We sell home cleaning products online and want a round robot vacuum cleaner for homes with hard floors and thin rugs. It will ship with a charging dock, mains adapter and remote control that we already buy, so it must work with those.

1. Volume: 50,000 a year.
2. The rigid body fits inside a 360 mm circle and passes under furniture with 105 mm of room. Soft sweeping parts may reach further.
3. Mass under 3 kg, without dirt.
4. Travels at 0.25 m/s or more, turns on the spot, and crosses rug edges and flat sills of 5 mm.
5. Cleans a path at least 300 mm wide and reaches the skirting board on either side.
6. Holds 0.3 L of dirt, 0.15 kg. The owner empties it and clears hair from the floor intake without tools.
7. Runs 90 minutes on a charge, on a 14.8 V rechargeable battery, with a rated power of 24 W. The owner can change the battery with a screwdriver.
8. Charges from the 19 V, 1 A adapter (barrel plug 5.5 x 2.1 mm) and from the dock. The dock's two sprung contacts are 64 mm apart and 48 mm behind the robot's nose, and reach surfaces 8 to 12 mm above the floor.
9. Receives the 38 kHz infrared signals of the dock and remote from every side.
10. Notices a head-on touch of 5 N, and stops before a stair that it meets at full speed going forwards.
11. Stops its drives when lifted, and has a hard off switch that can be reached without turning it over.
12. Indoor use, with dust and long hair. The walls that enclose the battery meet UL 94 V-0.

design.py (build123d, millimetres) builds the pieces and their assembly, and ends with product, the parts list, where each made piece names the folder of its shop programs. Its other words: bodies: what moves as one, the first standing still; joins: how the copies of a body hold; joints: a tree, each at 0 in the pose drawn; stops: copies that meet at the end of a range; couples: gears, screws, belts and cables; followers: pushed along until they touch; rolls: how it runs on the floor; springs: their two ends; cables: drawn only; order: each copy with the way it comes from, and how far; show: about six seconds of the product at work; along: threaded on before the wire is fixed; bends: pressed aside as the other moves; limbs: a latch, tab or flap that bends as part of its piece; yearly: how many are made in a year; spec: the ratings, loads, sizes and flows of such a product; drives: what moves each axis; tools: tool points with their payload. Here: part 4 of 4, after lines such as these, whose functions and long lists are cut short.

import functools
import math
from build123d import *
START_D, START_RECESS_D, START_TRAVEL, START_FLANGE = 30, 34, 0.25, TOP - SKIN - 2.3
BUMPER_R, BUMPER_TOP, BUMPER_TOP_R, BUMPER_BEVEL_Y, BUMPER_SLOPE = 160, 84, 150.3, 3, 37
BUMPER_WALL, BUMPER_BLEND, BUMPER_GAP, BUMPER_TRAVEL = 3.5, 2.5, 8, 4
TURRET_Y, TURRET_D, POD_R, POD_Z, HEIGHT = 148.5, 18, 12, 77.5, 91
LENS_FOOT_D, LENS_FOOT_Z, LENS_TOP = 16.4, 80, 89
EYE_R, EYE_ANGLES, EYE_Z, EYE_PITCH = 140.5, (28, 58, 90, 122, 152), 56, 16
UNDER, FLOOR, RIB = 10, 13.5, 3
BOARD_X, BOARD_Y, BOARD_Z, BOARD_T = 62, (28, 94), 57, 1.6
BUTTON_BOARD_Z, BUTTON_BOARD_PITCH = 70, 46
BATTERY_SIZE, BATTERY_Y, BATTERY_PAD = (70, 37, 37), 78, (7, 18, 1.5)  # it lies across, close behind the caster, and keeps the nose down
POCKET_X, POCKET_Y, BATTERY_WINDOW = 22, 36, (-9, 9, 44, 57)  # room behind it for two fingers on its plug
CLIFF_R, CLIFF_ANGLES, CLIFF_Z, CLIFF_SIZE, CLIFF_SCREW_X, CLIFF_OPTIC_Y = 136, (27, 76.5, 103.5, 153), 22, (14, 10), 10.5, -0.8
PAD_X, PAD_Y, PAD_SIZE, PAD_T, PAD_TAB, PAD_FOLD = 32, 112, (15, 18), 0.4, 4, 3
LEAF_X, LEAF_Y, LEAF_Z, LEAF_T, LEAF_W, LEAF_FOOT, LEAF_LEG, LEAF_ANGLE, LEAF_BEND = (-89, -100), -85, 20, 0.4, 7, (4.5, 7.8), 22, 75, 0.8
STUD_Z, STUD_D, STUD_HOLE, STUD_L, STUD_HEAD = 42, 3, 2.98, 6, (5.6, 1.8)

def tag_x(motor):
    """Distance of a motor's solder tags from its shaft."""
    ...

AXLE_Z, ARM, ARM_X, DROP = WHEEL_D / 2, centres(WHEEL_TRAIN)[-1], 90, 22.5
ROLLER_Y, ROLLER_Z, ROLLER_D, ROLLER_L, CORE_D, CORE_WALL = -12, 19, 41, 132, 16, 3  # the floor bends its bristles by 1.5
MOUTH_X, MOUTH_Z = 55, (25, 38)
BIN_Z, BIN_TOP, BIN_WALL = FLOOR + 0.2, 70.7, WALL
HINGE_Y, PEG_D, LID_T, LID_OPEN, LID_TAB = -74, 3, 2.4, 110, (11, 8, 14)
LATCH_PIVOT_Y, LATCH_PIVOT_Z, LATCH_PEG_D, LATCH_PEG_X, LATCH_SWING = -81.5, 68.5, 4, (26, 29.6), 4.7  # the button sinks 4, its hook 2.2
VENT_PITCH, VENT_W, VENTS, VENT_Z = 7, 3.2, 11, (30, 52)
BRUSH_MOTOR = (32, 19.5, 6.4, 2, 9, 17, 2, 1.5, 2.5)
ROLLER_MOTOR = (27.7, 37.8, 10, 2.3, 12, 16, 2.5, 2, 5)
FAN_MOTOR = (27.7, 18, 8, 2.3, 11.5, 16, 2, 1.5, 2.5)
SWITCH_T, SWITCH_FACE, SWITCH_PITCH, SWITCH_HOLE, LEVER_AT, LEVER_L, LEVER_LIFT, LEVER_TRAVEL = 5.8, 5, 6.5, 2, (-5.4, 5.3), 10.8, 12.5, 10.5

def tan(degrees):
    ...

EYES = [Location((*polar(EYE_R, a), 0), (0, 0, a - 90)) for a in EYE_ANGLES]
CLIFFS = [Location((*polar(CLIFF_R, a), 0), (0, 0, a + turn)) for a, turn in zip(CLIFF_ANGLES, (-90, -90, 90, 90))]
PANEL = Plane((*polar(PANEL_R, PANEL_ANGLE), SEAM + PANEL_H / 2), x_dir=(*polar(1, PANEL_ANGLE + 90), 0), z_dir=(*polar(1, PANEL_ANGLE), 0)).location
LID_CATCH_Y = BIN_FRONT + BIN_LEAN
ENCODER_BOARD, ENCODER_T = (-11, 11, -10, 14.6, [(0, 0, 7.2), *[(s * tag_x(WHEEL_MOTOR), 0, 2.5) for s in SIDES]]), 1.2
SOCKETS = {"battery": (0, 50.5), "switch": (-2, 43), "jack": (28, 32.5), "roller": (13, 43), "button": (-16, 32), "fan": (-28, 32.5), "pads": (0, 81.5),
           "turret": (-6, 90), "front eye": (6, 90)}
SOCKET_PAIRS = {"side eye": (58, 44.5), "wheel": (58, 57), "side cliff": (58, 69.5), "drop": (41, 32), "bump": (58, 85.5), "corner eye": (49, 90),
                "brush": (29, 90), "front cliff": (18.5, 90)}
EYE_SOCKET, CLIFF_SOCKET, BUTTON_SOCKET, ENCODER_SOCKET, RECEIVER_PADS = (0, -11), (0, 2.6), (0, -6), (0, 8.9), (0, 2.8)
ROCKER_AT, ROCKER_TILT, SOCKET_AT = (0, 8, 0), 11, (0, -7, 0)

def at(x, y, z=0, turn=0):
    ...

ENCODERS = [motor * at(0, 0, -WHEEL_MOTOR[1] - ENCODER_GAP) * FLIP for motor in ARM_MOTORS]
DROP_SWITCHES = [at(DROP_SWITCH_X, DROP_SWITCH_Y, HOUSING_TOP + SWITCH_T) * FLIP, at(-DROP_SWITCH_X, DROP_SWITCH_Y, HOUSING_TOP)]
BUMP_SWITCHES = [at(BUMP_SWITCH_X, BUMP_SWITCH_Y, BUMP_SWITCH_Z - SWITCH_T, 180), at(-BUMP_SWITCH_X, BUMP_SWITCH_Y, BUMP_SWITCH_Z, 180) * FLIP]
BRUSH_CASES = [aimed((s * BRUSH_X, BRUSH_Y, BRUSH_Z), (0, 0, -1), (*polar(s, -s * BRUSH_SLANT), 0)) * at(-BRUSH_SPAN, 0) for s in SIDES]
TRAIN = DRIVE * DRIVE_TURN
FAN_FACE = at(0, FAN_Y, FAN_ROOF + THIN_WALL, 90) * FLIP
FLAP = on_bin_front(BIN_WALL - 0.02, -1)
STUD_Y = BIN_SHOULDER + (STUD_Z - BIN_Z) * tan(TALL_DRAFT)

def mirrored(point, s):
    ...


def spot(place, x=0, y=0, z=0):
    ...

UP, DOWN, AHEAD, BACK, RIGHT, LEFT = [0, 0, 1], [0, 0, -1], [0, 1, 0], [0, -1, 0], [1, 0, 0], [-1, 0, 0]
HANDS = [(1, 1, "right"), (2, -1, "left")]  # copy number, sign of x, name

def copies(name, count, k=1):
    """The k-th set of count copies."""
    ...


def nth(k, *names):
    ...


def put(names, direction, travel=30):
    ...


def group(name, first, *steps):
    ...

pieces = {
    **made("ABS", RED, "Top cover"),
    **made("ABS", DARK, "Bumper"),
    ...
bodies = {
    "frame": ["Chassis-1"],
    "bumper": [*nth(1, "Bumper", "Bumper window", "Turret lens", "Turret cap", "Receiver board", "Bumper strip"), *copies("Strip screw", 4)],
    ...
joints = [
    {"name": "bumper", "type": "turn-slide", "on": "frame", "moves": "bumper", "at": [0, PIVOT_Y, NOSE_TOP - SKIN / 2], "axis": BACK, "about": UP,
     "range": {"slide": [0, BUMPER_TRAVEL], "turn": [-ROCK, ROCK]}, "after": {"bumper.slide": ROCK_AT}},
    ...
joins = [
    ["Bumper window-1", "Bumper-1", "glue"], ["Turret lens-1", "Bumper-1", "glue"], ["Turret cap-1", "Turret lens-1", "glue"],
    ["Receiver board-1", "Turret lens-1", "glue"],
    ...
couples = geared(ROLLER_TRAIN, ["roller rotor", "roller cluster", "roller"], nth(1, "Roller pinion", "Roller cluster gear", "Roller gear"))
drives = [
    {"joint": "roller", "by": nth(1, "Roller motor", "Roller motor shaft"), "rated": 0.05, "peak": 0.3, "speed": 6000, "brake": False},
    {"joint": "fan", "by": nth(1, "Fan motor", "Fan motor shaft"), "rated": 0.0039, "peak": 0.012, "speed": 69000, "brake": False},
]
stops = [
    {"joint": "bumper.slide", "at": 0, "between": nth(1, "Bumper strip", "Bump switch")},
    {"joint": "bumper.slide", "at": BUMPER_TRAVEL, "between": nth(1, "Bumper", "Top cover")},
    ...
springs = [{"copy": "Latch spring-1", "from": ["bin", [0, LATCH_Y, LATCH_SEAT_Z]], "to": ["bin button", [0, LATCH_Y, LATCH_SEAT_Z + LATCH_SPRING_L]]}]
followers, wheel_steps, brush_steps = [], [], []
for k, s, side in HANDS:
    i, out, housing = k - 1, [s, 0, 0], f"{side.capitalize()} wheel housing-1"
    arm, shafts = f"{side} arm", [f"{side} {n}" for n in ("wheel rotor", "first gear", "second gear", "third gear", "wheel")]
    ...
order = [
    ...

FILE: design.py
    group("cover", "Top cover-1", put("Start button-1", DOWN, 70), put("@button unit", DOWN, 70), put(copies("Button board screw", 2), DOWN, 70),
          put("@bumper shell", UP, 70), put("@strip", DOWN, 70), put(copies("Strip screw", 4), DOWN, 70),
          *[put(nth(k, "Bump switch", "Bump lever"), DOWN, 70) for k in (1, 2)], put(copies("Bump switch screw", 2), DOWN, 70),
          put(copies("Proximity hood", 5), DOWN, 50), put(copies("Proximity board", 5), DOWN, 50), put(copies("Proximity screw", 5), DOWN, 50)),
    put("@cover", UP, 80), put(copies("Cover screw", 6), DOWN, 70),
    put("Battery-1", DOWN, 50), put("Battery door-1", DOWN), put(copies("Door screw", 2), DOWN),
]


def cable(d, colour, *corners, start="frame", end="frame"):
    """A lead in straight runs with bends of 3.3 diameters; where it ends on another body, its last bend is the slack."""
    p = [Vector(*c) for c in corners]
    runs = [(b - a).normalized() for a, b in zip(p, p[1:])]
    through = [(p[0], runs[0])]
    for corner, u, v in zip(p[1:], runs, runs[1:]):
        back = 3.3 * d * tan(u.get_angle(v) / 2)
        through += [(corner - u * back, u), (corner + v * back, v)]
    through = through if end == start else through[:-1]
    return {"d": d, "finish": colour + " rubber", "through": [*[[start, list(q), list(u)] for q, u in through], [end, list(p[-1]), list(runs[-1])]]}


def plug(socket, high, dx=0, dy=0):
    """Up from a socket of the main board."""
    return [(socket[0] + dx, socket[1] + dy, z) for z in (BOARD_Z + BOARD_T + PLUG_Z, high)]


def lying_plug(socket, y, dx):
    """Backward from a socket that lies at the main board's rear edge."""
    return [(socket[0] + dx, v, BOARD_Z + BOARD_T + 4.5) for v in (socket[1] - 2, y)]


def terminal(place, point, lead):
    """The last run, which ends on a terminal."""
    return [spot(place, *(a + b for a, b in zip(point, lead))), spot(place, *point)]


def moved(points, x=0, y=0, z=0):
    return [(u + x, v + y, w + z) for u, v, w in points]


def harness(colours, socket, row, high, via, place, point, lead, pitch=2, end="frame"):
    """One wire a pin, from a socket of the main board, whose pins stand along row, to the plug at a point of another board."""
    wires = []
    for k, colour in enumerate(colours):
        step = k - (len(colours) - 1) / 2
        x, y = step * row[0], step * row[1]
        wires += [cable(0.9, colour, *plug(socket, high, 2 * x, 2 * y), *moved(via, x, y), *terminal(place, (point[0] + pitch * step, *point[1:]), lead), end=end)]
    return wires


# Rails: battery 14.8 V (16.8 V full), 1.1 A mean, 1.6 A with all drives at their rating and 7 A for a moment with all at their peak,
# through a slow 5 A fuse and the 6 A side switch, on 10 A plugs and 20 AWG;
# 19 V 1 A from the socket or the pads, through diodes to a charger chip (0.8 A, 16.8 V, thermistor) that needs neither controller nor side switch;
# 3.3 V 0.3 A from a step-down converter, fed by battery or adapter, for the controller, encoders and sensors.
# Wheel motors (stall 1.1 A): a DRV8870 bridge each, limited to 0.7 A, two leads, and four more for the encoder.
# Brush, roller and fan motors: a MOSFET and a flyback diode each, two leads; roller (4 A at its peak) and brushes have a resettable fuse each.
# The controller reads the current of wheels, roller and brushes at a shunt each, and cuts a jammed drive.
# Cliff and proximity sensors (three leads: pulsed LED, output, ground) are read with the LED on and off; the difference leaves daylight out.
# The turret's receiver (three leads), bump and drop switches and the start button go to inputs of the controller.
# The start button, a dropped wheel or a cliff stops the drives; the side switch cuts their rail. There are no brakes.
# Leads are soldered to pads, leaves, studs, motors and switches before these are fitted.
# The leads to the top cover are cut 100 longer, so that it lifts far enough to unplug them; they are drawn on their shortest way
PLUG_Z, VH_PITCH, POLES, HOME = 2, 3.96, ((1, "black"), (-1, "red")), at(0, 0)
SENSOR_WIRES, WHEEL_WIRES = ("red", "white", "black"), ("brown", "yellow", "red", "black", "white", "blue")
EYE_PLUG, CLIFF_PLUG = (*EYE_SOCKET, EYE_Z + PLUG_Z), (*CLIFF_SOCKET, CLIFF_Z + BOARD_T + PLUG_Z)
cables = [
    *harness(SENSOR_WIRES, SOCKETS["front eye"], RIGHT, 68, [], EYES[2], EYE_PLUG, (0, 0, 10)),
    *harness(SENSOR_WIRES, SOCKETS["turret"], RIGHT, 68, [(-7.5, 128, 66), (-2, 139, 63), (0, TURRET_Y + RECEIVER_PADS[1], 63)], at(0, TURRET_Y),
             (*RECEIVER_PADS, LENS_FOOT_Z + 1.3), (0, 0, -6.3), 1.8, "bumper"),
    *harness(SENSOR_WIRES, SOCKETS["button"], RIGHT, 69, [(-16, 20, 69), (-10, 13, 55)], HOME, (*BUTTON_SOCKET, BUTTON_BOARD_Z - BOARD_T - PLUG_Z), (0, 0, -11)),
]
# The battery's socket hangs into the pocket and faces the door; its lead lies in a loop, long enough to take the pack out and unplug it
for d, colour, x in ((1.6, "red", -VH_PITCH), (1, "white", 0), (1.6, "black", VH_PITCH)):
    y, pack = SOCKETS["battery"][1], BATTERY_Y - BATTERY_SIZE[1] / 2
    cables += [cable(d, colour, (x, y, BOARD_Z - PLUG_Z), (x, y, 16), (x + 6, POCKET_Y + 3, 16), (x + 13, POCKET_Y + 3, 34), (x + 13, pack, 34))]
for n, colour in POLES:
    to_panel = [(87, -26, 68), (89, -42, 68)]
    cables += [
        cable(1.6, "red", *lying_plug(SOCKETS["switch"], 19 - n, VH_PITCH * n), (24, 14 - n, 68 + n), (40, 8, 68 + n), *moved(to_panel, 1.5, 0, n), (106 + n, -50 + 2 * n, 68 + n),
              *terminal(PANEL * at(*ROCKER_AT), (2.5 + 2.5 * n, 0, -16.5), (0, 0, -11))),
        cable(1.2, colour, *plug(SOCKETS["jack"], 68 + n, 2.5 * n), *moved(to_panel, -1, -2, n), (103, -58 + n, 67 + n),
              *terminal(PANEL * at(*SOCKET_AT), (2 * n, 0, -13), (0, 0, -16))),
        cable(1.6, colour, *lying_plug(SOCKETS["roller"], 24, VH_PITCH / 2 * n),
              *terminal(TRAIN, (-n * tag_x(ROLLER_MOTOR), 0, -ROLLER_MOTOR[1] - ROLLER_MOTOR[8]), (0, 0, -10))),
        cable(1.2, colour, *plug(SOCKETS["fan"], 68, 1.25 * n), (-89 + n, -26, 68), *terminal(HOME, (LEAF_X[n < 0], LEAF_Y + 3.5, LEAF_Z + LEAF_T), (0, 0, 48))),
        cable(1.2, colour, *terminal(HOME, (LEAF_X[n < 0], STUD_Y - STUD_L, STUD_Z), (0, -6, 0))[::-1], (-80, -122 + n, 45 - n),
              (-62, -132, 50 - n), (-38, -126, 58 - n),
              *terminal(FAN_FACE, (n * tag_x(FAN_MOTOR), 0, -FAN_MOTOR[1] - 2), (0, 18, 0)), start="bin", end="bin"),
        cable(1.2, colour, *plug(SOCKETS["pads"], 71, 2.5 * n), (12 * n, 101, 71), (12 * n, 108, 48),
              *terminal(HOME, (n * PAD_X, PAD_Y + PAD_SIZE[1] / 2 - 1.5, FLOOR + PAD_T), (0, 0, 26))),
    ]
for k, s, side in HANDS:
    i, socket = k - 1, {name: mirrored(p, s) for name, p in SOCKET_PAIRS.items()}
    cables += [
        *harness(WHEEL_WIRES, socket["wheel"], [0, s, 0], 69, [(s * 70, ARM, 69), (s * 70, ARM, 51)], ENCODERS[i], (0, 11, ENCODER_T + PLUG_Z),
                 (0, 7.5, 0), -2, f"{side} arm"),
        *harness(SENSOR_WIRES, socket["side eye"], AHEAD, 68, [], EYES[4 * i], EYE_PLUG, (0, 0, 10)),
        *harness(SENSOR_WIRES, socket["corner eye"], RIGHT, 68, [], EYES[1 + 2 * i], EYE_PLUG, (0, 0, 10)),
        *harness(SENSOR_WIRES, socket["side cliff"], AHEAD, 67, [(s * 70, 69.5, 67), (s * 76, 80, 45), (s * 114, 83, 40)], CLIFFS[3 * i], CLIFF_PLUG, (0, 0, 14)),
        *harness(SENSOR_WIRES, socket["front cliff"], RIGHT, 68, [(s * 18.5, 102, 68), (s * 20, 108, 50)], CLIFFS[1 + i], CLIFF_PLUG, (0, 0, 18)),
    ]
    for n, colour in POLES:
        cables += [
            cable(1, colour, *plug(socket["brush"], 66, n), (s * 29 + n, 101, 66), *([(s * 50, 103, 63)] if n == s else []),
                  *terminal(BRUSH_CASES[i], (n * s * tag_x(BRUSH_MOTOR), 0, -BRUSH_MOTOR[1] - BRUSH_MOTOR[8]), (0, 0, -6))),
            cable(1, "blue", *plug(socket["drop"], 66 + n, n), (s * 100, 33 + n, 66 + n),
                  *terminal(DROP_SWITCHES[i], (-5.08 * (n > 0), -4.5, SWITCH_T / 2 - 0.6 * s), (0, 0, -s * (9 + n)))),
            cable(1, "yellow", *plug(socket["bump"], 65.5, 0, n), (s * (59 + n), 101 - n, 65.5),
                  *terminal(BUMP_SWITCHES[i], (-5.08 * (n < 0), -5, SWITCH_T / 2), (0, -8 + n, 0))),
        ]

CLEANING = {"right brush": 1080, "left brush": 1080, "roller": 2880, "fan": 7200}

product = {
    "name": "Robot vacuum cleaner",
    "yearly": 50000,
    "pieces": pieces, "bodies": bodies, "joins": joins, "joints": joints, "couples": couples, "drives": drives, "stops": stops,
    "followers": followers, "springs": springs,
    "limbs": [
        {"name": "lid catch", "of": "Bin lid-1", "box": [[-6, LID_CATCH_Y, BIN_TOP - LID_TAB[2] - 1], [6, LID_CATCH_Y + LID_TAB[1] + 1, BIN_TOP - 0.1]],
         "at": [0, LID_CATCH_Y + 1.8, BIN_TOP], "axis": RIGHT, "range": [0, 4]},
        {"name": "flap", "of": "Inlet flap-1", "box": [[-60, -9, -1], [60, 7.5, 2]], "at": spot(FLAP, 0, 7.5, 0.5), "axis": LEFT, "range": [0, 60]},
    ],
    "bends": [nth(k, "Contact leaf", "Contact stud") for k in (1, 2)],
    "rolls": {"along": AHEAD, "wheels": [["right wheel", "Tyre-1"], ["left wheel", "Tyre-2"], ["caster roller", "Caster roller-1"]]},
    "tools": [{"on": "Bin-1", "at": [0, -60, 30], "payload_kg": 0.15}],
    "cables": cables, "order": order,
    "show": [
        {"move": {"start button": START_TRAVEL}, "seconds": 0.3}, {"move": {"start button": 0}, "seconds": 0.2},
        {"move": {"roll": 300, **CLEANING}, "seconds": 2.5, "steady": True},
        {"move": {"bumper.slide": BUMPER_TRAVEL}, "seconds": 0.3},
        {"move": {"roll": 100, "bumper.slide": 0, "caster": 180, **{j: 1.5 * v for j, v in CLEANING.items()}}, "seconds": 1.4},
        {"move": {"bin button": LATCH_SWING}, "seconds": 0.3}, {"move": {"bin": 65}, "seconds": 1},
    ],
    "spec": {"size": [2 * BUMPER_R, None, HEIGHT], "grams": 2600, "volts": 14.8, "watts": 24, "run_hours": 1.5,
             "flows": [{"of": "air", "bar": 0.01, "in": [0, ROLLER_Y - 20, MOUTH_Z[0] + 6], "out": [0, -152, sum(VENT_Z) / 2], "open": {"flap": 60}}]},
}
